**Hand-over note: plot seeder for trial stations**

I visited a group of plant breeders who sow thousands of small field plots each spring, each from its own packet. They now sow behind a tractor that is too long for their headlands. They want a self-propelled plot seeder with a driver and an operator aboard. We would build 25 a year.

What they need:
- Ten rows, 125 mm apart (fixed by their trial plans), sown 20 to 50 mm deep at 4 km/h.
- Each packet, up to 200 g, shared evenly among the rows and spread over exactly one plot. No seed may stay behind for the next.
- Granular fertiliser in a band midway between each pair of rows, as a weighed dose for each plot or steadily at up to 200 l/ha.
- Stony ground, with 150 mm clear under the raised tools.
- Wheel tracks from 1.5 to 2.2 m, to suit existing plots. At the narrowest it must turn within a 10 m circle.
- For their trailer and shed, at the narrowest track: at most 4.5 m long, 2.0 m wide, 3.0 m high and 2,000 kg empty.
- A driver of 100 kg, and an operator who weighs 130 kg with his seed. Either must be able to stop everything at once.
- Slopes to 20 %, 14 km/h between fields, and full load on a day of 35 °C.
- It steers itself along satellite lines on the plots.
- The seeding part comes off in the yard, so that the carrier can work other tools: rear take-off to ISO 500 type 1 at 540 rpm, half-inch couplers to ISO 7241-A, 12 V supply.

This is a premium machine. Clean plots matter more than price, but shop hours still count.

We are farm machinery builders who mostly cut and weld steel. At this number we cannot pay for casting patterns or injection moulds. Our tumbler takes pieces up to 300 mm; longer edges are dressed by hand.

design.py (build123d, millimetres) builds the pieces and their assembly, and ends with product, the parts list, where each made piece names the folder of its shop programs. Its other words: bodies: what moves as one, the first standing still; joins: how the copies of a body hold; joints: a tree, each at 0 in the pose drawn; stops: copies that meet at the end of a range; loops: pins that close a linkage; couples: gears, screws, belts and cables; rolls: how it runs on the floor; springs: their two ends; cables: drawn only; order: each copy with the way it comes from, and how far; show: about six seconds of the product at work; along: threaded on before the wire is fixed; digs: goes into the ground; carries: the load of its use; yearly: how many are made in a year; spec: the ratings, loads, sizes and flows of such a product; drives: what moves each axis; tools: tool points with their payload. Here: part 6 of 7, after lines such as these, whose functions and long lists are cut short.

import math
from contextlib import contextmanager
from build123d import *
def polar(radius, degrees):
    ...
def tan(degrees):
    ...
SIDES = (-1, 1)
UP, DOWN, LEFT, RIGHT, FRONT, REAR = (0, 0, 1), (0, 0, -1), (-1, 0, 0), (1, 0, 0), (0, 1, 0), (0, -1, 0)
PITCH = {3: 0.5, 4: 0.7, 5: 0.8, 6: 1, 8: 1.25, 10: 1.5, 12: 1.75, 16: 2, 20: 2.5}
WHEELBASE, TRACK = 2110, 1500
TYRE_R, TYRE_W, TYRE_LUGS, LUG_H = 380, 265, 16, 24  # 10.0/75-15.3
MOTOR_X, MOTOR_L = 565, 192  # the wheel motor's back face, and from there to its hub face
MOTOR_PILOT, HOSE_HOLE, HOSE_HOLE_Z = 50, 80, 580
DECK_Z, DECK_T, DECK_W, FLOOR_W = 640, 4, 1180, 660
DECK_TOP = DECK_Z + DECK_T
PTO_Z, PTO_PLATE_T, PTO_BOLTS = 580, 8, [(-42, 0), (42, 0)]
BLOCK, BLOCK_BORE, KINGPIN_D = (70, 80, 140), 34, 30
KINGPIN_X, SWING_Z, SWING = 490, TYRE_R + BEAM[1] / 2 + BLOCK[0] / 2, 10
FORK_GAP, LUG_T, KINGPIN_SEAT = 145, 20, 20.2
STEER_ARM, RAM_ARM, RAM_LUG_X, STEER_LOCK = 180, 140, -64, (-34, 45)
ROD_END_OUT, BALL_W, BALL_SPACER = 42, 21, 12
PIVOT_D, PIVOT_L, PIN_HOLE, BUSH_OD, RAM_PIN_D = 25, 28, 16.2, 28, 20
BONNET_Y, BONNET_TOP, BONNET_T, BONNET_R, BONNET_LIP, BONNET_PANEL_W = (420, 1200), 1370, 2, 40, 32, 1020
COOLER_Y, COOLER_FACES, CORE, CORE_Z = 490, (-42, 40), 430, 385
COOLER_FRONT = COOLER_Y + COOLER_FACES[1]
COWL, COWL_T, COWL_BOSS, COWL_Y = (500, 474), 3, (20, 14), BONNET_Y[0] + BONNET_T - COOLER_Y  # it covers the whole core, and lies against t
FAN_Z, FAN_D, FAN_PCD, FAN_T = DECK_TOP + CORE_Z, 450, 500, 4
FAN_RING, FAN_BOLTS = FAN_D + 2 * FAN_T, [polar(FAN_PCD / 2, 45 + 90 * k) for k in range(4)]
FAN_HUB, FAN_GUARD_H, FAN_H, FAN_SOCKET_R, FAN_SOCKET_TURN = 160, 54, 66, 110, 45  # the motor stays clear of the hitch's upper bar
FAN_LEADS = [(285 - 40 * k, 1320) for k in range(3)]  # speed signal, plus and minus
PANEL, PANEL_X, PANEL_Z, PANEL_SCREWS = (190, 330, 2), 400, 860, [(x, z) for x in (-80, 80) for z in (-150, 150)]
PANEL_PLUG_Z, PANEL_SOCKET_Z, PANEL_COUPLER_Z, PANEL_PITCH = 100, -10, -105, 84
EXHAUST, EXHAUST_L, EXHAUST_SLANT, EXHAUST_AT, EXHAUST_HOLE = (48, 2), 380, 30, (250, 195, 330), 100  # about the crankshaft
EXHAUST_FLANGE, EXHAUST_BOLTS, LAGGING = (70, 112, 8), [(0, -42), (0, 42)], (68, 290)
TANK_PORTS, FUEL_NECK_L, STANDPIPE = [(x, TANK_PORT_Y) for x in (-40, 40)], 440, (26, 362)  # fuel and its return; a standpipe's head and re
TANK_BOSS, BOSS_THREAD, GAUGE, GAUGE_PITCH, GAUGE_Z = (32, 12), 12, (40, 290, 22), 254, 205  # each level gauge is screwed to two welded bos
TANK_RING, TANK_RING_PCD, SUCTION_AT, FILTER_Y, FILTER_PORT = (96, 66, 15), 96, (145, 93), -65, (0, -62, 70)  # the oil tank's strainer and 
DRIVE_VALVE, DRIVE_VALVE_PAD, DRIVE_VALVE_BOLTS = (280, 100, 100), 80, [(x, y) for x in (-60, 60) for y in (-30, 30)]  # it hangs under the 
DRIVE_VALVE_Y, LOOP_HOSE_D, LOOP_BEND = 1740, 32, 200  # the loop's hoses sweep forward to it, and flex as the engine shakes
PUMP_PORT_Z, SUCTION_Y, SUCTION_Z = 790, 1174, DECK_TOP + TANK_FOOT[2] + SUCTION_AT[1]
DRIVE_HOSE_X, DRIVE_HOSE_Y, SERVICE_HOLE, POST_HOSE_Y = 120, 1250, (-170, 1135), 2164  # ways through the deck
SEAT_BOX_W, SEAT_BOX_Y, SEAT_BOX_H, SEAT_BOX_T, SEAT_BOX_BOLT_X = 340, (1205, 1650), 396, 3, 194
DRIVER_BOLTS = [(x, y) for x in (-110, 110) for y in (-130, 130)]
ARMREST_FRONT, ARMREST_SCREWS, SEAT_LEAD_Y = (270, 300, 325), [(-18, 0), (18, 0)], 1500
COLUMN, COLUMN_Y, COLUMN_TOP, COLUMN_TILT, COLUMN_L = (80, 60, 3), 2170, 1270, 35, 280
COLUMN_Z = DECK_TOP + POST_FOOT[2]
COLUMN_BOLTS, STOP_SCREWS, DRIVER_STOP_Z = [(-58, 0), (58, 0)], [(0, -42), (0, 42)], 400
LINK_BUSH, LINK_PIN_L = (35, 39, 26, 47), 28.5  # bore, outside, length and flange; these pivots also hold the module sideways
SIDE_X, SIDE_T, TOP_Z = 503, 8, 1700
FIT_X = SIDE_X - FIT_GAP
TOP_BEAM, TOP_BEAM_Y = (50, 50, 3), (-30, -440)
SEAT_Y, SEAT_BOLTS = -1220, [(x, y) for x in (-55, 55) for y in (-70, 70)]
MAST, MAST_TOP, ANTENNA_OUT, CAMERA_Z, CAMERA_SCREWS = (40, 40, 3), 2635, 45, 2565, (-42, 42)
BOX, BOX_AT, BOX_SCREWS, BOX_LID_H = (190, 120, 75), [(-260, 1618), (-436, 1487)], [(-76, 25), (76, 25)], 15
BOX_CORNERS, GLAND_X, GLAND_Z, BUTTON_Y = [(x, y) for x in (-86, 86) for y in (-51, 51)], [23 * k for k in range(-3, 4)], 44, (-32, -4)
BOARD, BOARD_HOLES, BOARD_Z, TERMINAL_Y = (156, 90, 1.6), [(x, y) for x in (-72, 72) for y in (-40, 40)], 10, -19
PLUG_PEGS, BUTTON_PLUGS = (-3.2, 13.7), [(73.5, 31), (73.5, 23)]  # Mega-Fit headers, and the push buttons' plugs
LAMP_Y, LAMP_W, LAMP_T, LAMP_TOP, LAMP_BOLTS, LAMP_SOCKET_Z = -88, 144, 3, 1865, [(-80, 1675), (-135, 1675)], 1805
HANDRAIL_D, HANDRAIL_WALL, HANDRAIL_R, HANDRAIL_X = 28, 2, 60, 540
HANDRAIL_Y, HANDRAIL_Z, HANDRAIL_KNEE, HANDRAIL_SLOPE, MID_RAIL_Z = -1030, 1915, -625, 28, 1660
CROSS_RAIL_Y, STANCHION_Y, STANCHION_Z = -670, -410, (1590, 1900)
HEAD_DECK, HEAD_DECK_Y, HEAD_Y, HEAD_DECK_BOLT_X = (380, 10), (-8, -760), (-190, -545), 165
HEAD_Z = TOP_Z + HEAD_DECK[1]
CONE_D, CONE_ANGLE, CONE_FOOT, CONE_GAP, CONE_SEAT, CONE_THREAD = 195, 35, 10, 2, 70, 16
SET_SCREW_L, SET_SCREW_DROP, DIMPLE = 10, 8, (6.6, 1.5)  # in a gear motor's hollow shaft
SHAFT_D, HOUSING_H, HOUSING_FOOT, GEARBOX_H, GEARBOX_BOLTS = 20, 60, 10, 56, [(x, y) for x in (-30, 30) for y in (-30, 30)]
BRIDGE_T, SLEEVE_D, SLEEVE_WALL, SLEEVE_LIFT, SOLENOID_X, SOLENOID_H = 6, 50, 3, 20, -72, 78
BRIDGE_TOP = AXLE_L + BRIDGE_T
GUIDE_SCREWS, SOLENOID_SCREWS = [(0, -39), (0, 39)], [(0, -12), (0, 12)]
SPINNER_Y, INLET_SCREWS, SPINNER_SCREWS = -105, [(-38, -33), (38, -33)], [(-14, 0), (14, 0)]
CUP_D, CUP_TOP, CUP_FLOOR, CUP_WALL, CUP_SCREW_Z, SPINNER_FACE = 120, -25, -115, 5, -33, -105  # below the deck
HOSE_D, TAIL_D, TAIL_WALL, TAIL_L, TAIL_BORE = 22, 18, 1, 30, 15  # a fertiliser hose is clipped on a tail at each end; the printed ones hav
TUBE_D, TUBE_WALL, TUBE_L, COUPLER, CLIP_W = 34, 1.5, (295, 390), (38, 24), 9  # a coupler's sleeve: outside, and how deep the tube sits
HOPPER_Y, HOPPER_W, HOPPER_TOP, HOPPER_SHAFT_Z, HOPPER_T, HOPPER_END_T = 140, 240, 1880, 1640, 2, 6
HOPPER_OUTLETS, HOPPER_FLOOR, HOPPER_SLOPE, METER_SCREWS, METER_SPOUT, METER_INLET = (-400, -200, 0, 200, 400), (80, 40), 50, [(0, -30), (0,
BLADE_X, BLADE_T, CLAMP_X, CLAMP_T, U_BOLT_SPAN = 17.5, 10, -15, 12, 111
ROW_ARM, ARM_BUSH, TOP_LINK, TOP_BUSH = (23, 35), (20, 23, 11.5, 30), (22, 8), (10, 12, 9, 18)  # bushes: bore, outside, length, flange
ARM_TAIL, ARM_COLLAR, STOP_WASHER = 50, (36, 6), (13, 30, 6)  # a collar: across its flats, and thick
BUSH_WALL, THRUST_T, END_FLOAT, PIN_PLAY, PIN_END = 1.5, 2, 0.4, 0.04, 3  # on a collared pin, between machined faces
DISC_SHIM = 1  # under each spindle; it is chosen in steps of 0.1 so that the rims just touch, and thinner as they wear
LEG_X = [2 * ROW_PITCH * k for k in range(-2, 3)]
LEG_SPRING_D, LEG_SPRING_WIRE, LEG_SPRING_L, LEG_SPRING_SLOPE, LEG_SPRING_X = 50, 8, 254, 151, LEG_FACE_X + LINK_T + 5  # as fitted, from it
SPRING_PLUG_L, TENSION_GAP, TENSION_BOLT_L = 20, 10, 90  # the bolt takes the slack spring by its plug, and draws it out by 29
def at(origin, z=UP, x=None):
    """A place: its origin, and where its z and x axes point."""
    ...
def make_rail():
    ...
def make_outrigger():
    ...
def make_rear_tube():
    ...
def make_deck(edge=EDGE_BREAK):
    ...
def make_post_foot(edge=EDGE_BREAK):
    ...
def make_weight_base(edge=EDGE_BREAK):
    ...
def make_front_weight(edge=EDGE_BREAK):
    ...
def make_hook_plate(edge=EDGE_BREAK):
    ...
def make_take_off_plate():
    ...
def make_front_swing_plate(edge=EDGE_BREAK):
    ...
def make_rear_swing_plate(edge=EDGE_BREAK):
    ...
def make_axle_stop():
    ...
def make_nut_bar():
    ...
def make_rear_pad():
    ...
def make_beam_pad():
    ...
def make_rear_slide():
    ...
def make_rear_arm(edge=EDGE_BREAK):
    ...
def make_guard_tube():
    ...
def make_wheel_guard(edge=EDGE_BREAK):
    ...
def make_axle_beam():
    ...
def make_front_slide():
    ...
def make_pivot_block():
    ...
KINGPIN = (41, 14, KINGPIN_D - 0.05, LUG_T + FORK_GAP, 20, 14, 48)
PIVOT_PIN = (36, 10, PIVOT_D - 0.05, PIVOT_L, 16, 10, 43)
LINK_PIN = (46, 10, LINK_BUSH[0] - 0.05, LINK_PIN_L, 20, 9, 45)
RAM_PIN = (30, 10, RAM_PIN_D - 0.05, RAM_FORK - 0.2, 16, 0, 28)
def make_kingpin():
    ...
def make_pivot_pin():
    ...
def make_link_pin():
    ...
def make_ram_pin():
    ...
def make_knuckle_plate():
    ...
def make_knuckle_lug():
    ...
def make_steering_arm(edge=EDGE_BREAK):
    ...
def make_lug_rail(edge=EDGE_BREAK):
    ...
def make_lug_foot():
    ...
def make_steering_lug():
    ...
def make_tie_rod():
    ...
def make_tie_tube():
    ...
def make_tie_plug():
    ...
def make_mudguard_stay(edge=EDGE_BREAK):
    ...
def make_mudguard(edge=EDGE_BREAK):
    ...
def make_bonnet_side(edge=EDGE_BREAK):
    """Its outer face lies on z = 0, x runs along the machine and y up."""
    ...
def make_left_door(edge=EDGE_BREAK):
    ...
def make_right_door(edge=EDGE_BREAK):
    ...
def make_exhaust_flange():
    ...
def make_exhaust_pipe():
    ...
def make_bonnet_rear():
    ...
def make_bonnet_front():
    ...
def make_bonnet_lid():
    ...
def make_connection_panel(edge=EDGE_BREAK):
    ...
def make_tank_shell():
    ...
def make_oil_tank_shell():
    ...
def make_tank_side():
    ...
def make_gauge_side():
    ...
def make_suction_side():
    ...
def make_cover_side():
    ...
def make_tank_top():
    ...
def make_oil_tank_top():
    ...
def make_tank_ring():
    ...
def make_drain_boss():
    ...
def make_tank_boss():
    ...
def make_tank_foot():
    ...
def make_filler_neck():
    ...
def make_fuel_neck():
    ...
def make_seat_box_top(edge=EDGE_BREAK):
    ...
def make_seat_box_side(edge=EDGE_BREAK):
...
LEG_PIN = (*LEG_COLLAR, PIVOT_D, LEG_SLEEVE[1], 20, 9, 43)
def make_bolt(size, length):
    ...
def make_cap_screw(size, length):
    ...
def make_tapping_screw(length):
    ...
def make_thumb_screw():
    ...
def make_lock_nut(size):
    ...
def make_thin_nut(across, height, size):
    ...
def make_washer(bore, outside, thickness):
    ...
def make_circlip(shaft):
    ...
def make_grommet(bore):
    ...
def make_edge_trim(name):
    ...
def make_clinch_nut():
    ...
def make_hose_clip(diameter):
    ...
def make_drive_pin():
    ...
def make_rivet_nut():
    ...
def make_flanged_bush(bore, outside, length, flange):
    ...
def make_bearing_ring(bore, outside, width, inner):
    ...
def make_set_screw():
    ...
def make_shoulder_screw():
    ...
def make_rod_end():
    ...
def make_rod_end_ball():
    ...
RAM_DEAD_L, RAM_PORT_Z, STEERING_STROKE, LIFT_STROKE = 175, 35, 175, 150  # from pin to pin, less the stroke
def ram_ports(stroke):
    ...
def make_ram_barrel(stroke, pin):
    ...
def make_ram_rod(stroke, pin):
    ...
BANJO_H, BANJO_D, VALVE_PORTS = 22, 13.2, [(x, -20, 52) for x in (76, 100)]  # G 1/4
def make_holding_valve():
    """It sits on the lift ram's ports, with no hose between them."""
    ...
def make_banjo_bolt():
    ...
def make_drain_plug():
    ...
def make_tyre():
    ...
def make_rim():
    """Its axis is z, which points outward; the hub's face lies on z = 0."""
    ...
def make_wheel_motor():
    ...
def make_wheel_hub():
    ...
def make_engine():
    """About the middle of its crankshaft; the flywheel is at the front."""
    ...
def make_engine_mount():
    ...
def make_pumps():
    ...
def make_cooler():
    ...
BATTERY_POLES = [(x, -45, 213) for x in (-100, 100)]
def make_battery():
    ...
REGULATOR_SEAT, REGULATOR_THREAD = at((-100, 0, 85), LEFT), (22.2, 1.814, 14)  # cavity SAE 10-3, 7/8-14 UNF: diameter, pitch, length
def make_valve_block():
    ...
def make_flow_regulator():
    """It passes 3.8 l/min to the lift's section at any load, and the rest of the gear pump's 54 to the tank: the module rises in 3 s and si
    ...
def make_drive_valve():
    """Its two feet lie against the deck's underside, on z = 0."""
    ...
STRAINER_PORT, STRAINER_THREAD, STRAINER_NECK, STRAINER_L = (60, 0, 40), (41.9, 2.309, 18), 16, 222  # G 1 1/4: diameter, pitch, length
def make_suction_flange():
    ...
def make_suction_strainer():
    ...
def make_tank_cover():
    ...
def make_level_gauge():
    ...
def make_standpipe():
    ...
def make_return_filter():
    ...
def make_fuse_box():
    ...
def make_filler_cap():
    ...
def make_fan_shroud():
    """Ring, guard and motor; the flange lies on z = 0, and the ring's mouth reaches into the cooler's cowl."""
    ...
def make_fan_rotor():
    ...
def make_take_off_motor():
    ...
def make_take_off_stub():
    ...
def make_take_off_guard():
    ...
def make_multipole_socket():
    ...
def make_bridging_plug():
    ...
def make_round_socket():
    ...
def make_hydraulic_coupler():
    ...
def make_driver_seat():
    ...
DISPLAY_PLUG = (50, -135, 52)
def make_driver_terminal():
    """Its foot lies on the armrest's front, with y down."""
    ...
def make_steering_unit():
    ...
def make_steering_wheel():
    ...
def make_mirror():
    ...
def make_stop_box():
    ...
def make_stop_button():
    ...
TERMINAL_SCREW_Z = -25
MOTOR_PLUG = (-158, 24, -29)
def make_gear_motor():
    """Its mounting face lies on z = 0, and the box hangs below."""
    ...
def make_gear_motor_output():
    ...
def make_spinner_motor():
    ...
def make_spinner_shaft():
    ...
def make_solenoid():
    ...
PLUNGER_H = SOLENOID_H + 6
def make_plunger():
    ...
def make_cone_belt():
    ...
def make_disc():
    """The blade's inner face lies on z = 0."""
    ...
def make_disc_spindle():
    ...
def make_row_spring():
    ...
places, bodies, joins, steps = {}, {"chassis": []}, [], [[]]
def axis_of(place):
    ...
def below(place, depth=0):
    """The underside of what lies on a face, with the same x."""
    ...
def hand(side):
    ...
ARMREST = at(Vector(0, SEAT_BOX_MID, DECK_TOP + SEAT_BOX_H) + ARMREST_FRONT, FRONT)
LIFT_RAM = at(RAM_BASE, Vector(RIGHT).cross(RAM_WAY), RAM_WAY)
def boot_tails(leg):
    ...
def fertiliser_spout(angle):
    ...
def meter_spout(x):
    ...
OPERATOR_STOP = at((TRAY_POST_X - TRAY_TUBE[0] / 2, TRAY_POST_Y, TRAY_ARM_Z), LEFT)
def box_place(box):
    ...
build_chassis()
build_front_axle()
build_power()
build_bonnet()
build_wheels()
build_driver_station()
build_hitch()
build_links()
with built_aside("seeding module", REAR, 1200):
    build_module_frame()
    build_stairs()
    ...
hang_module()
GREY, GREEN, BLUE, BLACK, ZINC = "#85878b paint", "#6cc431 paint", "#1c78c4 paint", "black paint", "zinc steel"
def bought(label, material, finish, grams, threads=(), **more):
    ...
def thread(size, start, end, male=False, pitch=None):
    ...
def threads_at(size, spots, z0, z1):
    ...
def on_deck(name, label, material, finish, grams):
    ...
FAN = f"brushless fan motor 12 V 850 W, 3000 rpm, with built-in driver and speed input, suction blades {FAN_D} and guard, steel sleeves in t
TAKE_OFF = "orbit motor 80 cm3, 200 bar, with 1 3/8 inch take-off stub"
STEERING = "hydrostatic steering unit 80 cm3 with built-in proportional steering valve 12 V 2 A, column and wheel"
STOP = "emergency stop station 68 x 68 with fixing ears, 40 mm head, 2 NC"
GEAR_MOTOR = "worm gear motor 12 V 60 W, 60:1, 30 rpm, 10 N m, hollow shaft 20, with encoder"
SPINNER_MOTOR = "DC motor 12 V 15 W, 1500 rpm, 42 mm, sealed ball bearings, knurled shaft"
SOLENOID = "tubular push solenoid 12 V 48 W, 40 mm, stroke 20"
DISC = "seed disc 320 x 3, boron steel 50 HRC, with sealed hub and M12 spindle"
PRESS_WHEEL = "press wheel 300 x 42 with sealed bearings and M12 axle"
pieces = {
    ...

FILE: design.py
    "Drive valve": bought("traction manifold 12 V, 420 bar, 120 l/min, for four wheel motors: switched flow dividers, flushing valve, drain gallery and a brake valve that vents when dead", "steel", BLACK, 18000, threads_at(8, DRIVE_VALVE_BOLTS, 0, -16)),
    "Suction flange": bought("tank suction flange with gasket, nipple G 1 1/4 and elbow for DN32 hose", "aluminium", "aluminium", 450, [thread(STRAINER_THREAD[0], (0, 0, -STRAINER_NECK), (0, 0, -STRAINER_NECK - STRAINER_THREAD[2]), True, STRAINER_THREAD[1])]),
    "Suction strainer": bought("screw-on suction strainer G 1 1/4, 125 micron, 100 l/min, with end hexagon", "aluminium and stainless mesh", "aluminium", 450, [thread(STRAINER_THREAD[0], (0, 0, 0), (0, 0, 22), False, STRAINER_THREAD[1])]),
    "Tank cover": bought("tank blanking flange with NBR gasket, four bolts on 96", "aluminium", "aluminium", 190),
    "Level gauge": bought(f"column level gauge for oil and diesel, centres {GAUGE_PITCH}, in an aluminium guard, with FKM O-rings", "aluminium and clear PA", "aluminium", 330),
    "Gauge bolt": bought("hollow banjo bolt M12 x 34 for a level gauge, with FKM seal", "steel", ZINC, 34, [thread(BOSS_THREAD, (0, 0, -18), (0, 0, -GAUGE[2] - TANK_BOSS[1]), True)]),
    "Standpipe": bought("screw-in fuel standpipe M12 with FKM face seal, dip tube 8 x 350, cone port 8L", "steel", ZINC, 105, [thread(BOSS_THREAD, (0, 0, 0), (0, 0, -TANK_BOSS[1]), True)]),
    "Return filter": bought("tank-top return filter 10 micron, 100 l/min, with bypass and gasket", "aluminium", BLACK, 1300),
    **on_deck("Cooler", f"combined water and oil cooler 520 x 630, with full cowl for a {FAN_D} ring", "aluminium", BLACK, 19000),
    **on_deck("Battery", "starter battery 12 V 74 Ah, clamped in a steel tray", "PP and steel", "black plastic", 19000),
    **on_deck("Valve block", "valve block 12 V, three sections (steering priority, lift, take-off), spring-centred, with relief valve, a priority flow control of 48 l/min for the take-off, whose excess feeds the lift, and a cavity SAE 10-3 in the lift section's inlet", "steel", BLACK, 16000),
    "Flow regulator": bought("three-way pressure-compensated flow regulator cartridge SAE 10-3, fixed at 3.8 l/min, inlet to 60 l/min, bypass to tank, 250 bar", "steel", ZINC, 190, [thread(REGULATOR_THREAD[0], (0, 0, 0), (0, 0, -REGULATOR_THREAD[2]), True, REGULATOR_THREAD[1])]),
    **on_deck("Fuse box", "mobile controller 12 V with fuses (175 A for the alternator, 100 A for cooling), two-channel stop monitor with cross-fault detection, 80 A stop relay and battery isolator, IP67, two M8 inserts", "PA6", "black plastic", 3000),
    "Filler cap": bought("vented push-in filler cap for a 54 mm bore", "rubber NBR", "black rubber", 110),
    "Fan shroud": bought(FAN, "PA6-GF30", "black plastic", 4000),
    "Fan rotor": bought(FAN, "PA6-GF30", "black plastic", 900),
    "Take-off motor": bought(TAKE_OFF, "cast iron", BLACK, 6000, threads_at(10, PTO_BOLTS, 0, -18)),
    "Take-off stub": bought(TAKE_OFF, "steel", "blackened steel", 1100),
    "Take-off guard": bought("take-off guard cone 140 on a steel flange", "HDPE and steel", "#d2591c plastic", 480),
    "Multipole socket": bought("multipole connector, 16 poles 16 A and a coaxial contact, housing with latch and hood", "aluminium", "light grey paint", 330),
    "Bridging plug": bought("multipole bridging plug, 16 poles, with links 13-14 and 15-16, in a latching parking housing", "aluminium", "light grey paint", 260),
    "Round socket": bought("three-pole socket ISO 12369, 12 V 25 A, with cap", "PA6", "black plastic", 60),
    "Hydraulic coupler": bought("bulkhead quick coupler ISO 7241-A 1/2 inch with plug", "steel", ZINC, 260, [thread(20, (0, 0, 0), (0, 0, -18), True, 1.5)]),
    "Driver seat": bought("suspension seat with seat switch, armrest, drive lever and parking brake switch", "steel, foam and vinyl", "black plastic", 28000, threads_at(8, DRIVER_BOLTS, 0, 18) + [thread(5, *(Vector(ARMREST_FRONT) + (x, y, 0) for y in (0, -12))) for x, _ in ARMREST_SCREWS]),
    "Driver terminal": bought("guidance terminal 7 inch, 12 V 10 W, CAN and video input, with bracket", "aluminium", BLACK, 1200),
    "Steering unit": bought(STEERING, "cast iron", BLACK, 11000),
    "Steering wheel": bought(STEERING, "steel and polyurethane", "black plastic", 1600),
    "Mirror": bought("rear-view mirror 150 x 155 with clamp for 16 mm", "PP and glass", "#4a4643 plastic", 380),
    "Stop box": bought(STOP, "ABS", "yellow plastic", 115),
    "Stop button": bought(STOP, "PA6", "red plastic", 28),
    "Operator seat": bought("tractor seat with rear suspension and wrap-round backrest", "steel, foam and vinyl", "black plastic", 17000, threads_at(8, SEAT_BOLTS, 0, 16)),
    "Sack": bought("woven polypropylene sack with eyelets, full of empty packets", "fabric", "#e4e1da plastic", 1500, prop=True),
    "Antenna": bought("RTK satellite receiver with antenna, 12 V 4 W, CAN, 5/8-11 UNC", "ASA", "#d9dad6 plastic", 640, [thread(15.88, (0, 0, 0), (0, 0, 18), pitch=2.31)]),
    "Camera": bought("rear camera 12 V 3 W, composite video, with bracket", "aluminium", BLACK, 450),
    "Beacon": bought("warning beacon 12 V 10 W, LED, with two M5 inserts", "PC", "#c9c9c6 plastic", 350, threads_at(5, [(0, -30), (0, 30)], 0, 12)),
    "Terminal": bought("operator terminal 7 inch, 12 V 10 W, CAN, with socket for 28 mm tube", "aluminium", "#8f949c paint", 1300, [thread(6, (-22, 0, TERMINAL_SCREW_Z), (-14, 0, TERMINAL_SCREW_Z))]),
    "Box base": bought("enclosure base 190 x 120 x 60, IP66, with brass inserts", "PC", "#d5d7d8 plastic", 260, threads_at(4, BOX_CORNERS, 60, 48) + threads_at(3, BOARD_HOLES, BOARD_Z, 3) + [thread(16, (x, -BOX[1] / 2, GLAND_Z), (x, 3 - BOX[1] / 2, GLAND_Z), pitch=1.5) for x in GLAND_X] + [thread(12, (BOX[0] / 2, y, GLAND_Z), (BOX[0] / 2 - 3, y, GLAND_Z), pitch=0.75) for y in BUTTON_Y]),
    "Push button": bought("sealed push button M12 x 0.75, 1 NO, 2 A, IP67", "PA6", "black plastic", 5, [thread(12, (0, 0, 0), (0, 0, -12), True, 0.75)]),
    "Box lid": bought("enclosure lid 190 x 120 with seal", "PC", "#d5d7d8 plastic", 130),
    "Gear motor": bought(GEAR_MOTOR, "aluminium", "#a9abad paint", 1900, threads_at(6, GEARBOX_BOLTS, 0, -15)),
    "Gear motor output": bought(GEAR_MOTOR, "steel", "steel", 240, [thread(6, *((x, 0, -GEARBOX_H - SET_SCREW_DROP) for x in (18, 10)))]),
    "Spinner motor": bought(SPINNER_MOTOR, "steel", ZINC, 660, threads_at(4, SPINNER_SCREWS, 0, -7)),
    "Spinner shaft": bought(SPINNER_MOTOR, "steel", "steel", 18),
    "Solenoid": bought(SOLENOID, "steel", ZINC, 560, threads_at(4, SOLENOID_SCREWS, 0, 8)),
    "Plunger": bought(SOLENOID, "steel", "steel", 65, [thread(6, (0, 0, PLUNGER_H), (0, 0, PLUNGER_H + 15), True)]),
    "Cone belt": bought("endless flat belt 90 x 1.5, elastic polyurethane, fitted with 2 % stretch", "TPU", "#77736e rubber", 230, flexible=True),
    "Disc": bought(DISC, "boron steel", BLACK, 2100),
    "Disc spindle": bought(DISC, "steel", ZINC, 220, [thread(12, (0, 0, 0), (0, 0, -13), True)]),
    "Press wheel": bought(PRESS_WHEEL, "PA6 and rubber", "black plastic", 1700),
    "Press axle": bought(PRESS_WHEEL, "steel", ZINC, 170, [thread(12, (0, 0, -28), (0, 0, -BLADE_X - BLADE_T / 2 - 26), True)]),
    "Row spring": bought("extension spring 3.5 x 22, free length 250, 7.5 N/mm, with long eyes", "spring steel", ZINC, 160),
    "Leg spring": bought("extension spring 8 x 50, free length 225, 28 N/mm, initial tension 400 N, with an eye and an M12 tension plug", "spring steel", ZINC, 1350, [thread(12, (0, 0, LEG_SPRING_L), (0, 0, LEG_SPRING_L - SPRING_PLUG_L))]),
}
for pin, (*_, shank_length, size, seat, tail) in {"Kingpin": KINGPIN, "Pivot pin": PIVOT_PIN, "Link pin": LINK_PIN, "Ram pin": RAM_PIN}.items():
    pieces[pin]["threads"] = [thread(size, (0, 0, -shank_length - seat - 2 * PITCH[size]), (0, 0, -shank_length - tail), True)]
for pin, (*_, size, seat, tail) in {"Arm pin": ARM_PIN, "Leg pin": LEG_PIN}.items():
    pieces[pin]["threads"] = [thread(size, (0, 0, -seat - 2 * PITCH[size]), (0, 0, -tail), True)]
pieces["Cone shaft"]["threads"] = [thread(CONE_THREAD, (0, 0, SHAFT_RELIEF[1]), (0, 0, SHAFT_ENDS[1]), True)]
pieces["Cone"]["threads"] = [thread(CONE_THREAD, (0, 0, CONE_SEAT), (0, 0, CONE_SEAT + CONE_THREAD_DEPTH))]
pieces["Cooler"]["threads"] += [thread(8, (x, COWL_Y, CORE_Z + z), (x, COWL_Y + COWL_BOSS[1], CORE_Z + z)) for x, z in FAN_BOLTS]
pieces["Valve block"]["threads"].append(thread(REGULATOR_THREAD[0], REGULATOR_SEAT.position, below(REGULATOR_SEAT, REGULATOR_THREAD[2] + 3).position, pitch=REGULATOR_THREAD[1]))

# ---------------------------------------------------------------- hoses and cables


def laid(body, diameter, *corners, bend=None):
    """Points and ways of a run on one body: straights between the corners, and bends of that radius, or of a little over three diameters."""
    corners = [Vector(corner) for corner in corners]
    ways = [(b - a).normalized() for a, b in zip(corners, corners[1:])]
    spots = [(corners[0], ways[0])]
    for corner, before, after in zip(corners[1:], ways, ways[1:]):
        back = (bend or 3.2 * diameter) * tan(before.get_angle(after) / 2)
        spots += [(corner - before * back, before), (corner + after * back, after)]
    spots.append((corners[-1], ways[-1]))
    return [passes(body, *spot) for spot, following in zip(spots, spots[1:] + [None]) if not following or (following[0] - spot[0]).length > 2]


def passes(body, point, way):
    return [body, [round(v, 2) for v in Vector(point)], [round(v, 4) for v in Vector(way).normalized()]]


def cable(diameter, *through, finish="black rubber"):
    return {"d": diameter, "finish": finish, "through": list(through)}


def fixed(body, diameter, *corners):
    return cable(diameter, *laid(body, diameter, *corners))


def on(place, *point):
    return (place * Location(point)).position


REAR_BOW = [(330, 620), (330, 820), (MOTOR_X + 27, 820)]  # the slack of the rear wheels' hoses, which gives out 350 for the widest track


def drive_hoses():
    """The closed loop: from the piston pump down and forward to the drive valve, and from there to each wheel motor, with a case drain."""
    d, x, top = 18, MOTOR_X + 27, DECK_Z - DRIVE_VALVE_PAD
    (rear, front), port_z, beside = (DRIVE_VALVE_Y + s * DRIVE_VALVE[1] / 2 for s in SIDES), top - DRIVE_VALVE[2] + 30, DRIVE_HOSE_Y + 50
    for s, bore in zip(SIDES, (14, 8)):  # the drains go up to the pump's case on the left; charge pressure for the brakes comes down on the right
        out, knuckle = s * DRIVE_HOSE_X, f"{hand(s)} knuckle"
        yield cable(LOOP_HOSE_D, *laid("chassis", LOOP_HOSE_D, (out, DRIVE_HOSE_Y, PUMP_PORT_Z), (out, DRIVE_HOSE_Y, port_z), (out, rear, port_z), bend=LOOP_BEND))  # compact spiral hose DN19, 420 bar, least radius 120
        yield fixed("chassis", bore, (s * 55, beside, PUMP_PORT_Z), (out, beside, PUMP_PORT_Z), (out, beside, 610), (out, beside + 90, top - 15), (out, rear, top - 15))
        for k, size in enumerate((8, 10, d, d)):  # to a rear motor: brake, drain, and the loop's pair
            port, lane, z = s * (12 + 22 * k), s * (54 + 24 * k), TYRE_R + 38 - 24 * k
            yield fixed("chassis", size, (port, rear, port_z), (port, rear - 80, port_z), (lane, 1150, z), (lane, 620, z), *[(s * u, v, z) for u, v in REAR_BOW], (s * x, math.sqrt(90**2 - (TYRE_R - z) ** 2), z))
        for k, size in enumerate((d, d, 10)):  # to a front motor, which has no brake: the loop's pair and the drain
            lane, z, (back, up) = s * (126 - 24 * k), 465 + 22 * k, polar(90, 55 - 22 * k)
            yield cable(size, *laid("chassis", size, (lane, front, z + 10), (lane, front + 65, z + 10), (s * 283, 1877, z)),
                        passes(knuckle, (s * (KINGPIN_X + 52), WHEELBASE - 160 - 50 * k, 527 - 7 * k), (s, 0.9, 0.3)),
                        passes(knuckle, (s * x, WHEELBASE - back, TYRE_R + up), (0, back, -up)))


STEERING_RAM = at((RAM_LUG_X, WHEELBASE + RAM_ARM, TYRE_R - FORK_GAP / 2 + PIVOT_L / 2), FRONT, LEFT)
POST_HOSES_Y, POST_LEADS_Y = POST_HOSE_Y + 5, POST_HOSE_Y - 8


def service_hoses():
    """From the valve block to the steering unit, the couplers and the take-off, and on to the rams."""
    d, (hole_x, hole_y), post_top = 12, SERVICE_HOLE, COLUMN_TOP + 5
    for k, s in enumerate(SIDES):
        y, z = hole_y + 8 * s, HOSE_HOLE_Z - 22 + 14 * k
        yield fixed("chassis", d, (-320, y, 745), (hole_x + 16, y, 745), (hole_x + 16, y, z), (hole_x + 16, 1810, z), (s * 24, 1970, z), (s * 24, POST_HOSES_Y, z), (s * 24, POST_HOSES_Y, post_top))
        port = on(STEERING_RAM, ram_ports(STEERING_STROKE)[1 - k], 0, RAM_PORT_Z)
        yield cable(d, *laid("chassis", d, (s * 10, POST_HOSES_Y, post_top), (s * 10, POST_HOSES_Y, HOSE_HOLE_Z), (s * 10, 2260, HOSE_HOLE_Z)),
                    passes("front axle", (port.X * 0.7, port.Y + 85, 450), DOWN), passes("steering ram", port, REAR))
        y, z = hole_y + 11 * s, 590 - 30 * k
        yield fixed("chassis", 20, (-320, y, 720), (hole_x - 12, y, 720), (hole_x - 12, y, z), (hole_x - 12, 760, z), (s * 20, 660, z), (s * 20, 568, z))
        x, z, over = PANEL_X + s * PANEL_PITCH / 2, PANEL_Z + PANEL_COUPLER_Z, 1070 + 14 * k  # the lift's hoses cross behind the engine, and keep to its cool side
        yield fixed("chassis", 10, (x, BONNET_Y[0] + 16, z), (x, 470, z), (x, 470, over), (x - 73, COOLER_FRONT + 30, over), (-280, COOLER_FRONT + 30, over), (-280, 1155, over), (-387 - 66 * k, 1155, over), (-387 - 66 * k, 1155, 754))
        yield cable(10, passes("chassis", (x, BONNET_Y[0] - 68, z), REAR), passes("chassis", (300, 150 - 15 * k, 690), (-1, -0.2, 0)), passes("lift ram", on(LIFT_RAM, *VALVE_PORTS[k]), LEFT))


def engine_hoses():
    for pipe, (x, y, z) in zip(places["Standpipe"], ((-330, 690, 1130), (-300, 665, 1115))):  # the fuel's return and feed
        head = on(pipe, 0, 0, STANDPIPE[0])
        yield fixed("chassis", 8, head, (head.X, head.Y, z), (x, y, z), (-110, y, z))
    elbow = on(places["Suction flange"][0], *STRAINER_PORT)
    yield fixed("chassis", 42, elbow, (elbow.X, SUCTION_Y, SUCTION_Z), (60, SUCTION_Y, SUCTION_Z))  # suction: bore 32, below the oil's level, 1.4 m/s
    inlet = on(places["Return filter"][0], *FILTER_PORT)
    yield fixed("chassis", 24, (260, COOLER_Y + 20, 1245), (300, COOLER_Y + 20, 1245), (inlet.X, inlet.Y, 1245), inlet)  # cooler to return filter
    yield fixed("chassis", 20, (-45, 1420, 875), (-150, 1420, 875), (-150, 1300, 905), (-150, 1172, 905), (-254, 1092, 905), (-254, 1092, 690), (-320, 1092, 690))  # gear pump to valve block
    yield fixed("chassis", 24, (-320, 1062, 735), (-240, 1062, 735), (-240, COOLER_FRONT, 735))  # valve block to cooler
    yield fixed("chassis", 14, (-55, 1178, 830), (-215, 1178, 830), (-215, 700, 830), (-238, 600, 830), (-238, COOLER_FRONT, 830))  # the pump's case, with the loop's flushed oil, to cooler
    for x, z in ((60, 1190), (-60, 760)):  # coolant
        yield fixed("chassis", 32, (x, COOLER_FRONT - 4, z), (x, 645 if z > 1000 else 630, z))


def carrier_looms():
    body, box = "chassis", 1530  # the fuse box's rear face
    plus, minus = (on(places["Battery"][0], *pole) for pole in BATTERY_POLES)
    yield cable(10, *laid(body, 10, plus, (plus.X, plus.Y, 900), (245, 1172, 900), (142, 1172, 900), (142, 1480, 900), (100, 1480, 730), (100, box, 730)), finish="red rubber")
    yield fixed(body, 10, minus, (minus.X, minus.Y, 935), (125, 1040, 935))  # earth strap, to the engine
    yield cable(10, *laid(body, 10, (80, box, 690), (80, 1370, 690), (80, 1180, 690), (140, 1080, 760), (160, 1050, 830), (160, 1010, 830)), finish="red rubber")  # starter
    yield fixed(body, 18, (-100, 1565, 810), (-100, 1490, 810), (-100, 1490, 1000), (-100, 1180, 1000), (-175, 1090, 1020), (-175, 850, 1020))  # alternator (35 mm2), engine control and earth
    yield fixed(body, 7, (-75, box, 720), (-75, 1490, 720), (-75, 1490, 960), (-75, 1260, 960), (-45, 1260, 960))  # pump servo
    yield fixed(body, 7, (-100, box, 670), (-100, 1450, 670), (-155, 1400, 670), (-155, 1180, 775), (-290, 1180, 788), (-290, 1115, 788), (-331, 1115, 788))  # valves
    yield fixed(body, 7, (0, 1565, 800), (0, SEAT_LEAD_Y, 800), (0, SEAT_LEAD_Y, DECK_TOP + SEAT_BOX_H))  # drive lever, parking switch and seat switch
    screen = on(ARMREST, *DISPLAY_PLUG)
    yield fixed(body, 7, (90, 1635, 800), (90, 1675, 800), (260, 1675, 960), (screen.X, 1700, 1250), (screen.X, screen.Y, 1330), screen)  # the driver's terminal
    yield fixed(body, 10, (40, box, 730), (40, 1500, 760), (70, 1490, 1008), (70, 1240, 1008), (150, 1180, 965), (290, 1120, 965), (290, 700, 965), (290, 540, 1050), (PANEL_X, 466, 1050), (PANEL_X, 466, PANEL_Z + PANEL_PLUG_Z), (PANEL_X, 432, PANEL_Z + PANEL_PLUG_Z))
    for s in SIDES:  # on to the round sockets
        x, z = PANEL_X + s * PANEL_PITCH / 2, PANEL_Z + PANEL_SOCKET_Z
        yield fixed(body, 5, (PANEL_X + 22 * s, 432, PANEL_Z + PANEL_PLUG_Z), (PANEL_X + 22 * s, 452, PANEL_Z + PANEL_PLUG_Z), (x, 452, z), (x, 432, z))
    socket = places["Fan shroud"][0] * Location((0, 0, FAN_H - 6), (0, 0, FAN_SOCKET_TURN))
    for k, (x, z) in enumerate(FAN_LEADS):  # the fan's speed signal and plus come from the fuse box, its minus from the engine's block
        source = [(30, 1565 - 9 * k, 800), (30, 1515, 800), (50, 1500, 1012), (50, 1230, 1012), (140, 1168, 980), (285, 1105, 980)] if k < 2 else [(125, 1020, 980), (285, 1020, 980)]
        run = [Vector(corner) + (0, 9 * k, 9 * k) for corner in (*source, (285, 690, 980))]
        plug = [on(socket, FAN_SOCKET_R + out, 12 * (k - 1), 0) for out in (50, 0)]
        yield cable(7, *laid(body, 7, *run, (x, 570, z), (x, plug[0].Y, z), *plug), finish="red rubber" if k == 1 else "black rubber")
    yield fixed(body, 7, (60, box, 665), (60, 1440, 665), (60, 1325, 720), (DRIVE_HOSE_X - 12, 1325, 720), (DRIVE_HOSE_X - 12, 1325, 610), (60, 1450, 545), (60, DRIVE_VALVE_Y - DRIVE_VALVE[1] / 2, 545))  # brake valve and dividers
    stop = COLUMN_Z + DRIVER_STOP_Z
    ends = [[(0, POST_LEADS_Y, 900), (-8, POST_LEADS_Y, 960), (-8, POST_LEADS_Y, stop - 32), (0, POST_LEADS_Y, stop), (0, COLUMN_Y - COLUMN[1] / 2 - 3, stop)], [(9, POST_LEADS_Y, 1150), (0, POST_HOSE_Y, COLUMN_TOP)]]
    for k in range(3):  # the ram's position sensor, the driver's stop button and the steering valve
        lane, z, side = DRIVE_HOSE_X - 10 + 10 * k, HOSE_HOLE_Z + 15, 9 * (k - 1)
        run = [(lane - 16, box, 675), (lane - 16, 1460, 675), (lane, 1400, 675), (lane, 1360, 675), (lane, 1360, z), (lane, 1810, z), (side, 1970, z)]
        if k:
            yield fixed(body, 6, *run, (side, POST_LEADS_Y, z), *ends[k - 1])
        else:
            sensor = on(STEERING_RAM, 85, 0, 25)
            yield cable(6, *laid(body, 6, *run, (side, 2060, z), (0, 2130, HOSE_HOLE_Z - 20), (0, 2260, HOSE_HOLE_Z - 20)), passes("front axle", (sensor.X * 0.6, sensor.Y + 50, 450), DOWN), passes("steering ram", sensor, REAR))
    yield fixed(body, 6, (-40, box, 665), (-40, 1440, 665), (-40, 1360, 680), (-DRIVE_HOSE_X - 8, 1360, 680), (-DRIVE_HOSE_X - 8, 1360, 605), (-185, 1360, 605), (-185, 1360, 530), (-185, 1200, 320), (-185, 620, 320), *[(-u, v, 320) for u, v in REAR_BOW], (-MOTOR_X - 27, 67, 320))  # speed sensor


def from_box(box, gland):
    """The first corners of a lead: from its terminal on the board, out through its gland."""
    place, x = box_place(box), GLAND_X[gland]
    return [on(place, x, TERMINAL_Y, BOARD_Z + BOARD[2]), on(place, x, TERMINAL_Y, GLAND_Z), on(place, x, -BOX[1] / 2 - 55, GLAND_Z)]


def module_leads():
    body, d, x = "module", 7, -SIDE_X - SIDE_T - GLAND_Z
    plug = Vector(PANEL_X, BONNET_Y[0] - 72, PANEL_Z + PANEL_PLUG_Z)
    yield cable(10, passes("chassis", plug, REAR), passes("chassis", (330, 200, 1200), (-0.3, 0, 1)), passes("chassis", (0, 300, 1330), LEFT), passes("chassis", (-400, 250, 1150), (-0.6, -0.2, -1)),
                *laid(body, 10, (x + 15, 80, 1090), (x + 15, -20, 1120), (x + 15, -100, 1330), *from_box(0, 0)[::-1]))
    for place in map(box_place, (0, 1)):  # the push buttons' twin leads
        for y, (there, plug_y), rise in zip(BUTTON_Y, BUTTON_PLUGS, (12, 0)):
            yield fixed(body, 1.6, *(on(place, *spot) for spot in ((BOX[0] / 2 - 16, y, GLAND_Z), (there, y, GLAND_Z), (there, plug_y, GLAND_Z + rise), (there, plug_y, BOARD_Z + BOARD[2]))))
    yield fixed(body, 8, *from_box(0, 3), (x, -260, 1335), (x, -367, 1335), *from_box(1, 0)[::-1])
    for head, (box, gland) in enumerate(((0, 4), (1, 1))):
        y, z = HEAD_Y[head], 1400 - 90 * head
        arch = [(x, -283 - 107 * head - 23 * k, z - 10 * k) for k in range(3)]  # where the leads pass under the side plate
        inside = [(-430, *spot[1:]) for spot in arch]
        coil, motor = Vector(SOLENOID_X - 20, y, HEAD_Z + BRIDGE_TOP + 25), Vector(0, y, TOP_Z) + MOTOR_PLUG
        yield fixed(body, d, *from_box(box, gland), arch[0], inside[0], (-260, motor.Y, 1480), (-260, motor.Y, motor.Z), motor)
        yield fixed(body, d, *from_box(box, gland + 1), arch[1], inside[1], (-230, y, 1480), (-230, y, coil.Z), coil)
        spinner = Vector(0, y + SPINNER_Y, TOP_Z + SPINNER_FACE - 92)
        yield fixed(body, d, *from_box(box, gland + 2), arch[2], inside[2], *[[(-200, spinner.Y, 1400)], [(-100, -450, 1300), (20, -450, 1400)]][head], (0, spinner.Y, 1400), spinner)
    granule = on(Location((0, HOPPER_Y, HOPPER_SHAFT_Z)) * at((-FIT_X, 0, 0), RIGHT, DOWN), *MOTOR_PLUG)
    yield fixed(body, d, *from_box(0, 1), (x, -190, 1250), (x - 15, -60, 1200), (x - 15, 20, 1300), (x - 15, 50, 1700), (granule.X, 60, granule.Z + 50), (granule.X, granule.Y, granule.Z + 50), granule)
    yield fixed(body, d, *from_box(0, 2), (x - 20, -200, 1330), (x - 20, -110, 1290), (x - 20, -50, 1420), (x - 35, LAMP_Y, 1650), (x - 35, LAMP_Y, LAMP_SOCKET_Z), (-SIDE_X - SIDE_T - 39, LAMP_Y, LAMP_SOCKET_Z))
    yield fixed(body, 5, (14 - SIDE_X - SIDE_T - 3, LAMP_Y, LAMP_SOCKET_Z), (57 - SIDE_X - SIDE_T, LAMP_Y, LAMP_SOCKET_Z), (57 - SIDE_X - SIDE_T, LAMP_Y, LAMP_TOP))
    yield fixed(body, d, *from_box(1, 4), (x, -448, 1270), (-457, -448, 1270), (-457, -448, 1350), (-457, -380, 1600), (-457, -380, STANCHION_Z[1] - 55))  # terminal
    mast = TOP_BEAM_Y[0]
    yield fixed(body, d, *from_box(1, 5), (x, -460, 1255), (-480, -460, 1255), (-480, -460, 1330), (-480, -340, 1560), (-440, -200, 1740), (-300, mast, 1800), (-150, mast, 2250), (-90, mast, 2380), (-26, mast, 2420), (-26, mast, MAST_TOP - 50), (-40, mast - ANTENNA_OUT, MAST_TOP - 30), (-40, mast - ANTENNA_OUT, MAST_TOP + 6))
    yield cable(5, *laid(body, 5, (35, mast - 110, CAMERA_Z), (60, mast - 110, CAMERA_Z), (26, mast, CAMERA_Z - 70), (26, mast, 1990), (45, 5, 1930), (45, 5, 1560), (120, 140, 1480)),
                passes("chassis", (410, 150, 1130), DOWN), passes("chassis", plug + (14, 0, 0), FRONT))
    stop, rail = on(OPERATOR_STOP, 34, 0, 26), HANDRAIL_X - 19
    yield cable(d, passes("chassis", plug + (28, 0, 0), REAR), passes("chassis", (445, 170, 1130), UP),  # the stop button's own four cores
                *laid(body, d, (490, -20, 1400), (490, -130, 1500), (490, -450, 1580), (470, -560, MID_RAIL_Z), (rail, -700, MID_RAIL_Z), (rail, -830, MID_RAIL_Z), (stop.X, -830, stop.Z), stop))


def fertiliser_hoses():
    """Two are clipped on each boot; they come from behind the toolbar."""
    for leg, (angle, outlet, x) in enumerate(zip(FERTILISER_SPOUTS, HOPPER_OUTLETS, LEG_X)):
        lane, lap = x + 23, TAIL_L - 6
        head, meter = ([passes("module", on(tip, 0, 0, z), DOWN) for z in (-lap, 0)] for tip in (fertiliser_spout(angle), meter_spout(outlet)))
        boot = [[passes(f"fertiliser leg {leg + 1}", on(tail, 0, 0, z), -axis_of(tail)) for z in (TAIL_L, TAIL_L - lap)] for tail in boot_tails(leg)]
        past_beam = [passes("module", (0, -230, 1300), (0, -0.5, -1))] if x == 0 else []
        yield cable(HOSE_D, *head, *past_beam, passes("module", (lane, -330, 850), DOWN), passes("module", (lane, -330, 740), DOWN), *boot[0], finish="#2fa58c rubber")
        yield cable(HOSE_D, *meter, passes("module", (0.8 * x or 80, -105, 1100), (0, -0.6, -1)), passes("module", (lane, -294, 810), (0, -0.1, -1)), passes("module", (lane, -303, 740), DOWN), *boot[1], finish="#2fa58c rubber")


# Supply: 12 V from the 74 Ah battery and the 150 A alternator, through the isolator and the fuses in the fuse box.
#   Carrier rail, 12 V 9 A: controller, driver's terminal (1 A), camera and sensors.
#   Fan rail, 12 V 71 A, from a 100 A fuse of its own: two cores of 16 mm2 to the driver in the fan's motor, which starts it softly.
#   Drive rail, 12 V 25 A, through the 80 A stop relay: the engine's control and fuel valve, pump servo (2 A), brake valve (2 A), dividers (2 A),
#     lift and take-off valves (2 x 2 A), steering valve (2 A), and the sockets of the connection panel.
#   Seeder rail, 12 V 35 A, through the same relay: multipole socket, supply cable with CAN, first box, link cable, second box.
#   Each driver board makes its own 5 V, 0.2 A, for its controller and the encoders. It has a ten-pole inlet and six like eight-pole ports, each with
#   a fuse, a switched output, an encoder input and CAN. A TVS array at the inlet guards the CAN pair.
# The controller in the fuse box drives the pump servo (wheel motors), the drive valve (brakes, dividers), the valve block (lift, take-off),
#   the valve in the steering unit and the fan's speed input, which asks for full speed while the machine drives, or if its lead breaks.
#   It reads the drive lever, the parking switch, the seat switch, the left rear wheel's speed sensor and the steering ram's position
#   sensor, which closes the loop of the automatic steering; each sensor has its own cable.
# The brake valve passes charge pressure to the rear wheels' spring brakes only while its coil is live. The parking switch, an empty seat,
#   a stop button or a broken lead vents them, with the engine running or not. The dividers give each wheel a quarter of the flow on the plots,
#   and are bypassed in turns.
# The first board drives the front cone's gear motor with encoder (5 A), the front solenoid (4 A), the front spinner (5 A as it starts), the granule
#   shaft's gear motor with encoder (5 A) and the beacon. The second drives the rear cone, solenoid and spinner, and feeds the terminal
#   and the antenna. The push buttons trip a funnel and empty a cone by hand.
# The camera has a cable of its own to the multipole's coaxial contact.
# The stop circuit has two channels, each from the monitor in the fuse box through one contact of both stop buttons and back. The operator's
#   button has a four-core cable of its own to poles 13 to 16 of the multipole, and touches no driver board. An open channel, or a short to the
#   other, to ground or to 12 V, drops the stop relay, which cuts the drive rail and the seeder rail. The engine and its pumps stop,
#   the valves spring shut, the brakes come on, and the valve on the lift ram holds the module.
# Without the module, the bridging plug takes the place of its plug and closes both channels: the carrier drives, and its take-off runs.
# Hoses are drawn for the narrowest track, without their fittings and ties
cables = [*drive_hoses(), *service_hoses(), *engine_hoses(), *carrier_looms(), *module_leads(), *fertiliser_hoses()]


def copies(piece, shape):
    return [place * shape for place in places[piece]]


if __name__ == "__main__":
    assembly = Compound(children=[
        *copies("Rear tube", make_rear_tube()),  # Rear tube
        *copies("Rail", make_rail()),  # Rail
        *copies("Take-off plate", make_take_off_plate()),  # Take-off plate
        *copies("Rear swing plate", make_rear_swing_plate()),  # Rear swing plate
        *copies("Front swing plate", make_front_swing_plate()),  # Front swing plate
        *copies("Hook plate", make_hook_plate()),  # Hook plate
        *copies("Rear pad", make_rear_pad()),  # Rear pad
        *copies("Axle stop", make_axle_stop()),  # Axle stop
        *copies("Outrigger", make_outrigger()),  # Outrigger
        *copies("Deck", make_deck()),  # Deck
        *copies("Post foot", make_post_foot()),  # Post foot
        *copies("Steering post", make_steering_post()),  # Steering post
        *copies("Mirror bar", make_mirror_bar()),  # Mirror bar
        *copies("Weight base", make_weight_base()),  # Weight base
        *copies("Front weight", make_front_weight()),  # Front weight
        *copies("Bolt M16x180", make_bolt(16, 180)),  # Bolt M16x180
        *copies("Steering plate", make_steering_plate()),  # Steering plate
        *copies("Long edge trim", make_edge_trim("Long edge trim")),  # Long edge trim
        *copies("Short edge trim", make_edge_trim("Short edge trim")),  # Short edge trim
        *copies("Round edge trim", make_edge_trim("Round edge trim")),  # Round edge trim
        *copies("Take-off motor", make_take_off_motor()),  # Take-off motor
        *copies("Take-off stub", make_take_off_stub()),  # Take-off stub
        *copies("Take-off guard", make_take_off_guard()),  # Take-off guard
        *copies("Bolt M10x25", make_bolt(10, 25)),  # Bolt M10x25
        *copies("Axle beam", make_axle_beam()),  # Axle beam
        *copies("Pivot block", make_pivot_block()),  # Pivot block
        *copies("Lug rail", make_lug_rail()),  # Lug rail
        *copies("Beam pad", make_beam_pad()),  # Beam pad
        *copies("Kingpin bush", make_flanged_bush(KINGPIN_D, BLOCK_BORE, 26, 42)),  # Kingpin bush
        *copies("Kingpin", make_kingpin()),  # Kingpin
        *copies("Nut M20", make_lock_nut(20)),  # Nut M20
        *copies("Lug foot", make_lug_foot()),  # Lug foot
        *copies("Steering lug", make_steering_lug()),  # Steering lug
        *copies("Bolt M16x30", make_bolt(16, 30)),  # Bolt M16x30
        *copies("Front slide", make_front_slide()),  # Front slide
        *copies("Bolt M16x40", make_bolt(16, 40)),  # Bolt M16x40
        *copies("Knuckle plate", make_knuckle_plate()),  # Knuckle plate
        *copies("Knuckle lug", make_knuckle_lug()),  # Knuckle lug
        *copies("Steering arm", make_steering_arm()),  # Steering arm
        *copies("Mudguard stay", make_mudguard_stay()),  # Mudguard stay
        *copies("Wheel motor", make_wheel_motor()),  # Wheel motor
        *copies("Wheel hub", make_wheel_hub()),  # Wheel hub
        *copies("Front wheel motor", make_wheel_motor()),  # Front wheel motor
        *copies("Front wheel hub", make_wheel_hub()),  # Front wheel hub
        *copies("Mudguard", make_mudguard()),  # Mudguard
        *copies("Bolt M8x25", make_bolt(8, 25)),  # Bolt M8x25
        *copies("Nut M8", make_lock_nut(8)),  # Nut M8
        *copies("Ball spacer", make_washer(17, 30, BALL_SPACER)),  # Ball spacer
        *copies("Tie tube", make_tie_tube()),  # Tie tube
        *copies("Tie plug", make_tie_plug()),  # Tie plug
        *copies("Tie rod", make_tie_rod()),  # Tie rod
        *copies("Bolt M10x55", make_bolt(10, 55)),  # Bolt M10x55
        *copies("Nut M10", make_lock_nut(10)),  # Nut M10
        *copies("Jam nut", make_thin_nut(24, 8, 16)),  # Jam nut
        *copies("Rod end", make_rod_end()),  # Rod end
        *copies("Rod end ball", make_rod_end_ball()),  # Rod end ball
        *copies("Bolt M16x80", make_bolt(16, 80)),  # Bolt M16x80
        *copies("Nut M16", make_lock_nut(16)),  # Nut M16
        *copies("Steering ram", make_ram_barrel(STEERING_STROKE, PIVOT_D)),  # Steering ram
        *copies("Steering ram rod", make_ram_rod(STEERING_STROKE, PIVOT_D)),  # Steering ram rod
        *copies("Pivot pin", make_pivot_pin()),  # Pivot pin
        *copies("Engine mount", make_engine_mount()),  # Engine mount
        *copies("Nut M12", make_lock_nut(12)),  # Nut M12
        *copies("Engine", make_engine()),  # Engine
        *copies("Pumps", make_pumps()),  # Pumps
        *copies("Bolt M12x35", make_bolt(12, 35)),  # Bolt M12x35
        *copies("Bolt M12x25", make_bolt(12, 25)),  # Bolt M12x25
        *copies("Cooler", make_cooler()),  # Cooler
        *copies("Bolt M8x16", make_bolt(8, 16)),  # Bolt M8x16
        *copies("Battery", make_battery()),  # Battery
        *copies("Valve block", make_valve_block()),  # Valve block
        *copies("Flow regulator", make_flow_regulator()),  # Flow regulator
        *copies("Drive valve", make_drive_valve()),  # Drive valve
        *copies("Fuse box", make_fuse_box()),  # Fuse box
        *copies("Tank shell", make_tank_shell()),  # Tank shell
        *copies("Tank side", make_tank_side()),  # Tank side
        *copies("Gauge side", make_gauge_side()),  # Gauge side
        *copies("Suction side", make_suction_side()),  # Suction side
        *copies("Tank top", make_tank_top()),  # Tank top
        *copies("Oil tank top", make_oil_tank_top()),  # Oil tank top
        *copies("Tank ring", make_tank_ring()),  # Tank ring
        *copies("Suction strainer", make_suction_strainer()),  # Suction strainer
        *copies("Suction flange", make_suction_flange()),  # Suction flange
        *copies("Tank cover", make_tank_cover()),  # Tank cover
        *copies("Oil tank shell", make_oil_tank_shell()),  # Oil tank shell
        *copies("Cover side", make_cover_side()),  # Cover side
        *copies("Tank boss", make_tank_boss()),  # Tank boss
        *copies("Level gauge", make_level_gauge()),  # Level gauge
        *copies("Gauge bolt", make_bolt(BOSS_THREAD, GAUGE[2] + TANK_BOSS[1])),  # Gauge bolt
        *copies("Standpipe", make_standpipe()),  # Standpipe
        *copies("Return filter", make_return_filter()),  # Return filter
        *copies("Filler neck", make_filler_neck()),  # Filler neck
        *copies("Fuel neck", make_fuel_neck()),  # Fuel neck
        *copies("Drain boss", make_drain_boss()),  # Drain boss
        *copies("Sealing ring", make_washer(16.2, 19.9, 1.5)),  # Sealing ring
        *copies("Drain plug", make_drain_plug()),  # Drain plug
        *copies("Tank foot", make_tank_foot()),  # Tank foot
        *copies("Grommet 8", make_grommet(8)),  # Grommet 8
        *copies("Filler cap", make_filler_cap()),  # Filler cap
        *copies("Bolt M8x12", make_bolt(8, 12)),  # Bolt M8x12
        *copies("Bonnet rear", make_bonnet_rear()),  # Bonnet rear
        *copies("Bonnet side", make_bonnet_side()),  # Bonnet side
        *copies("Bonnet front", make_bonnet_front()),  # Bonnet front
        *copies("Left door", make_left_door()),  # Left door
        *copies("Right door", make_right_door()),  # Right door
        *copies("Exhaust pipe", make_exhaust_pipe()),  # Exhaust pipe
        *copies("Exhaust flange", make_exhaust_flange()),  # Exhaust flange
        *copies("Exhaust lagging", make_washer(EXHAUST[0] - 1, *LAGGING)),  # Exhaust lagging
        *copies("Lagging clip", make_hose_clip(LAGGING[0])),  # Lagging clip
        *copies("Clinch nut", make_clinch_nut()),  # Clinch nut
        *copies("Bolt M6x12", make_bolt(6, 12)),  # Bolt M6x12
        *copies("Fan shroud", make_fan_shroud()),  # Fan shroud
        *copies("Fan rotor", make_fan_rotor()),  # Fan rotor
        *copies("Tapping screw", make_tapping_screw(13)),  # Tapping screw
        *copies("Connection panel", make_connection_panel()),  # Connection panel
        *copies("Multipole socket", make_multipole_socket()),  # Multipole socket
        *copies("Bridging plug", make_bridging_plug()),  # Bridging plug
        *copies("Round socket", make_round_socket()),  # Round socket
        *copies("Hydraulic coupler", make_hydraulic_coupler()),  # Hydraulic coupler
        *copies("Bulkhead nut", make_thin_nut(30, 10, 20)),  # Bulkhead nut
        *copies("Bonnet lid", make_bonnet_lid()),  # Bonnet lid
        *copies("Thumb screw", make_thumb_screw()),  # Thumb screw
        *copies("Rear slide", make_rear_slide()),  # Rear slide
        *copies("Nut bar", make_nut_bar()),  # Nut bar
        *copies("Rear arm", make_rear_arm()),  # Rear arm
        *copies("Guard tube", make_guard_tube()),  # Guard tube
        *copies("Wheel guard", make_wheel_guard()),  # Wheel guard
        *copies("Bolt M16x45", make_bolt(16, 45)),  # Bolt M16x45
        *copies("Bolt M16x60", make_bolt(16, 60)),  # Bolt M16x60
        *copies("Rim", make_rim()),  # Rim
        *copies("Tyre", make_tyre()),  # Tyre
        *copies("Bolt M16x25", make_bolt(16, 25)),  # Bolt M16x25
        *copies("Seat box top", make_seat_box_top()),  # Seat box top
        *copies("Seat box side", make_seat_box_side()),  # Seat box side
        *copies("Driver seat", make_driver_seat()),  # Driver seat
        *copies("Driver terminal", make_driver_terminal()),  # Driver terminal

        *copies("Bolt M8x20", make_bolt(8, 20)),  # Bolt M8x20
        *copies("Steering unit", make_steering_unit()),  # Steering unit
        *copies("Steering wheel", make_steering_wheel()),  # Steering wheel
        *copies("Bolt M8x30", make_bolt(8, 30)),  # Bolt M8x30
        *copies("Mirror", make_mirror()),  # Mirror
        *copies("Rivet nut", make_rivet_nut()),  # Rivet nut
        *copies("Stop box", make_stop_box()),  # Stop box
        *copies("Stop button", make_stop_button()),  # Stop button
        *copies("Screw M5x20", make_cap_screw(5, 20)),  # Screw M5x20
        *copies("Lift beam", make_lift_beam()),  # Lift beam
        *copies("Hitch cheek", make_hitch_cheek()),  # Hitch cheek
        *copies("Hitch bar", make_hitch_bar()),  # Hitch bar
        *copies("Ram lug", make_ram_lug()),  # Ram lug
        *copies("Bolt M16x55", make_bolt(16, 55)),  # Bolt M16x55
        *copies("Lift link", make_lift_link()),  # Lift link
        *copies("Link bush", make_flanged_bush(*LINK_BUSH)),  # Link bush
        *copies("Link pin", make_link_pin()),  # Link pin
        *copies("Lift ram", make_ram_barrel(LIFT_STROKE, RAM_PIN_D)),  # Lift ram
        *copies("Lift ram rod", make_ram_rod(LIFT_STROKE, RAM_PIN_D)),  # Lift ram rod
        *copies("Holding valve", make_holding_valve()),  # Holding valve
        *copies("Banjo bolt", make_banjo_bolt()),  # Banjo bolt
        *copies("Ram pin", make_ram_pin()),  # Ram pin
        *copies("Washer M16", make_washer(17, 30, 3)),  # Washer M16
        *copies("Toolbar", make_toolbar()),  # Toolbar
        *copies("Upright", make_upright()),  # Upright
        *copies("Axle block", make_axle_block()),  # Axle block
        *copies("Left side plate", make_left_side_plate()),  # Left side plate
        *copies("Right side plate", make_right_side_plate()),  # Right side plate
        *copies("Toolbar end", make_toolbar_end()),  # Toolbar end
        *copies("Front beam", make_front_beam()),  # Front beam
        *copies("Crush sleeve", make_crush_sleeve()),  # Crush sleeve
        *copies("Rear beam", make_rear_beam()),  # Rear beam
        *copies("Mast", make_mast()),  # Mast
        *copies("Mast cap", make_mast_cap()),  # Mast cap
        *copies("Cross beam", make_cross_beam()),  # Cross beam
        *copies("Seat beam", make_seat_beam()),  # Seat beam
        *copies("Post tie", make_post_tie()),  # Post tie
        *copies("Landing rib", make_landing_rib()),  # Landing rib
        *copies("Seat post", make_seat_post()),  # Seat post
        *copies("Seat arm", make_seat_arm()),  # Seat arm
        *copies("Seat plate", make_seat_plate()),  # Seat plate
        *copies("Disc spindle", make_disc_spindle()),  # Disc spindle
        *copies("Disc", make_disc()),  # Disc
        *copies("Landing", make_landing()),  # Landing
        *copies("Step", make_step()),  # Step
        *copies("Step cheek", make_step_cheek()),  # Step cheek
        *copies("Stair shim", make_stair_shim()),  # Stair shim
        *copies("Hopper shim", make_hopper_shim()),  # Hopper shim
        *copies("Footrest", make_footrest()),  # Footrest
        *copies("Screw M8x65", make_cap_screw(8, 65)),  # Screw M8x65
        *copies("Foot bar", make_foot_bar()),  # Foot bar
        *copies("Foot bar plate", make_foot_bar_plate()),  # Foot bar plate
        *copies("Hopper trough", make_hopper_trough()),  # Hopper trough
        *copies("Hopper end", make_hopper_end()),  # Hopper end
        *copies("Granule meter", make_granule_meter()),  # Granule meter
        *copies("Meter brush", make_meter_brush()),  # Meter brush
        *copies("Fluted roller", make_fluted_roller()),  # Fluted roller
        *copies("Drive pin", make_drive_pin()),  # Drive pin
        *copies("Shaft bearing", make_shaft_bearing()),  # Shaft bearing
        *copies("Gear motor", make_gear_motor()),  # Gear motor
        *copies("Gear motor output", make_gear_motor_output()),  # Gear motor output
        *copies("Screw M6x16", make_cap_screw(6, 16)),  # Screw M6x16
        *copies("Granule shaft", make_granule_shaft()),  # Granule shaft
        *copies("Set screw", make_set_screw()),  # Set screw
        *copies("Hopper lid", make_hopper_lid()),  # Hopper lid
        *copies("Head deck", make_head_deck()),  # Head deck
        *copies("Bearing housing", make_bearing_housing()),  # Bearing housing
        *copies("Bearing 6004 outer", make_bearing_ring(20, 42, 12, False)),  # Bearing 6004 outer
        *copies("Bearing 6004 inner", make_bearing_ring(20, 42, 12, True)),  # Bearing 6004 inner
        *copies("Bearing 6204 outer", make_bearing_ring(20, 47, 14, False)),  # Bearing 6204 outer
        *copies("Bearing 6204 inner", make_bearing_ring(20, 47, 14, True)),  # Bearing 6204 inner
        *copies("Cone shaft", make_cone_shaft()),  # Cone shaft
        *copies("Screw M6x30", make_cap_screw(6, 30)),  # Screw M6x30
        *copies("Spinner inlet", make_spinner_inlet()),  # Spinner inlet
        *copies("Screw M6x20", make_cap_screw(6, 20)),  # Screw M6x20
        *copies("Cone", make_cone()),  # Cone
        *copies("Roller axle", make_roller_axle()),  # Roller axle
        *copies("Belt roller", make_belt_roller()),  # Belt roller
        *copies("Cone belt", make_cone_belt()),  # Cone belt
        *copies("Bridge", make_bridge()),  # Bridge
        *copies("Deflector", make_deflector()),  # Deflector
        *copies("Long tapping screw", make_tapping_screw(19)),  # Long tapping screw
        *copies("Sleeve guide", make_sleeve_guide()),  # Sleeve guide
        *copies("Screw M5x12", make_cap_screw(5, 12)),  # Screw M5x12
        *copies("Solenoid", make_solenoid()),  # Solenoid
        *copies("Plunger", make_plunger()),  # Plunger
        *copies("Screw M4x12", make_cap_screw(4, 12)),  # Screw M4x12
        *copies("Wind guard", make_wind_guard()),  # Wind guard
        *copies("Large washer", make_washer(8.4, 24, 2)),  # Large washer
        *copies("Screw M8x180", make_cap_screw(8, 180)),  # Screw M8x180
        *copies("Long sleeve", make_long_sleeve()),  # Long sleeve
        *copies("Sleeve arm", make_sleeve_arm()),  # Sleeve arm
        *copies("Nut M6", make_lock_nut(6)),  # Nut M6
        *copies("Short sleeve", make_short_sleeve()),  # Short sleeve
        *copies("Bolt M8x75", make_bolt(8, 75)),  # Bolt M8x75
        *copies("Funnel", make_funnel()),  # Funnel
        *copies("Fertiliser head", make_fertiliser_head()),  # Fertiliser head
        *copies("Spinner motor", make_spinner_motor()),  # Spinner motor
        *copies("Spinner shaft", make_spinner_shaft()),  # Spinner shaft
        *copies("Screw M4x10", make_cap_screw(4, 10)),  # Screw M4x10
        *copies("Spinner rotor", make_spinner_rotor()),  # Spinner rotor
        *copies("Seed head", make_seed_head()),  # Seed head
        *copies("Long seed tube", make_long_seed_tube()),  # Long seed tube
        *copies("Tube coupler", make_tube_coupler()),  # Tube coupler
        *copies("Inner drop pipe", make_inner_drop_pipe()),  # Inner drop pipe
        *copies("Outer drop pipe", make_outer_drop_pipe()),  # Outer drop pipe
        *copies("Upper seed tube", make_upper_seed_tube()),  # Upper seed tube
        *copies("Cup half", make_cup_half()),  # Cup half
        *copies("Hose clip", make_hose_clip(COUPLER[0])),  # Hose clip
        *copies("Short seed tube", make_short_seed_tube()),  # Short seed tube
        *copies("Motor shield", make_motor_shield()),  # Motor shield
        *copies("Clamp plate", make_clamp_plate()),  # Clamp plate
        *copies("Short blade", make_short_blade()),  # Short blade
        *copies("Lower arm", make_lower_arm()),  # Lower arm
        *copies("Arm bush", make_flanged_bush(*ARM_BUSH)),  # Arm bush
        *copies("Arm pin", make_arm_pin()),  # Arm pin
        *copies("Thrust washer 20", make_washer(20, 28, THRUST_T)),  # Thrust washer 20
        *copies("Circlip 20", make_circlip(20)),  # Circlip 20
        *copies("Stop washer", make_washer(*STOP_WASHER)),  # Stop washer
        *copies("Disc shim", make_washer(12.1, 18, DISC_SHIM)),  # Disc shim
        *copies("Screw M12x20", make_cap_screw(12, 20)),  # Screw M12x20
        *copies("Coulter holder", make_coulter_holder()),  # Coulter holder
        *copies("Seed boot", make_seed_boot()),  # Seed boot
        *copies("Hose socket", make_hose_socket()),  # Hose socket
        *copies("Setting plate", make_setting_plate()),  # Setting plate
        *copies("Top link", make_top_link()),  # Top link
        *copies("Top bush", make_flanged_bush(*TOP_BUSH)),  # Top bush
        *copies("Row spring", make_row_spring()),  # Row spring
        *copies("Shoulder screw", make_shoulder_screw()),  # Shoulder screw
        *copies("Press arm", make_press_arm()),  # Press arm
        *copies("Washer M10", make_washer(10.5, 20, 2)),  # Washer M10
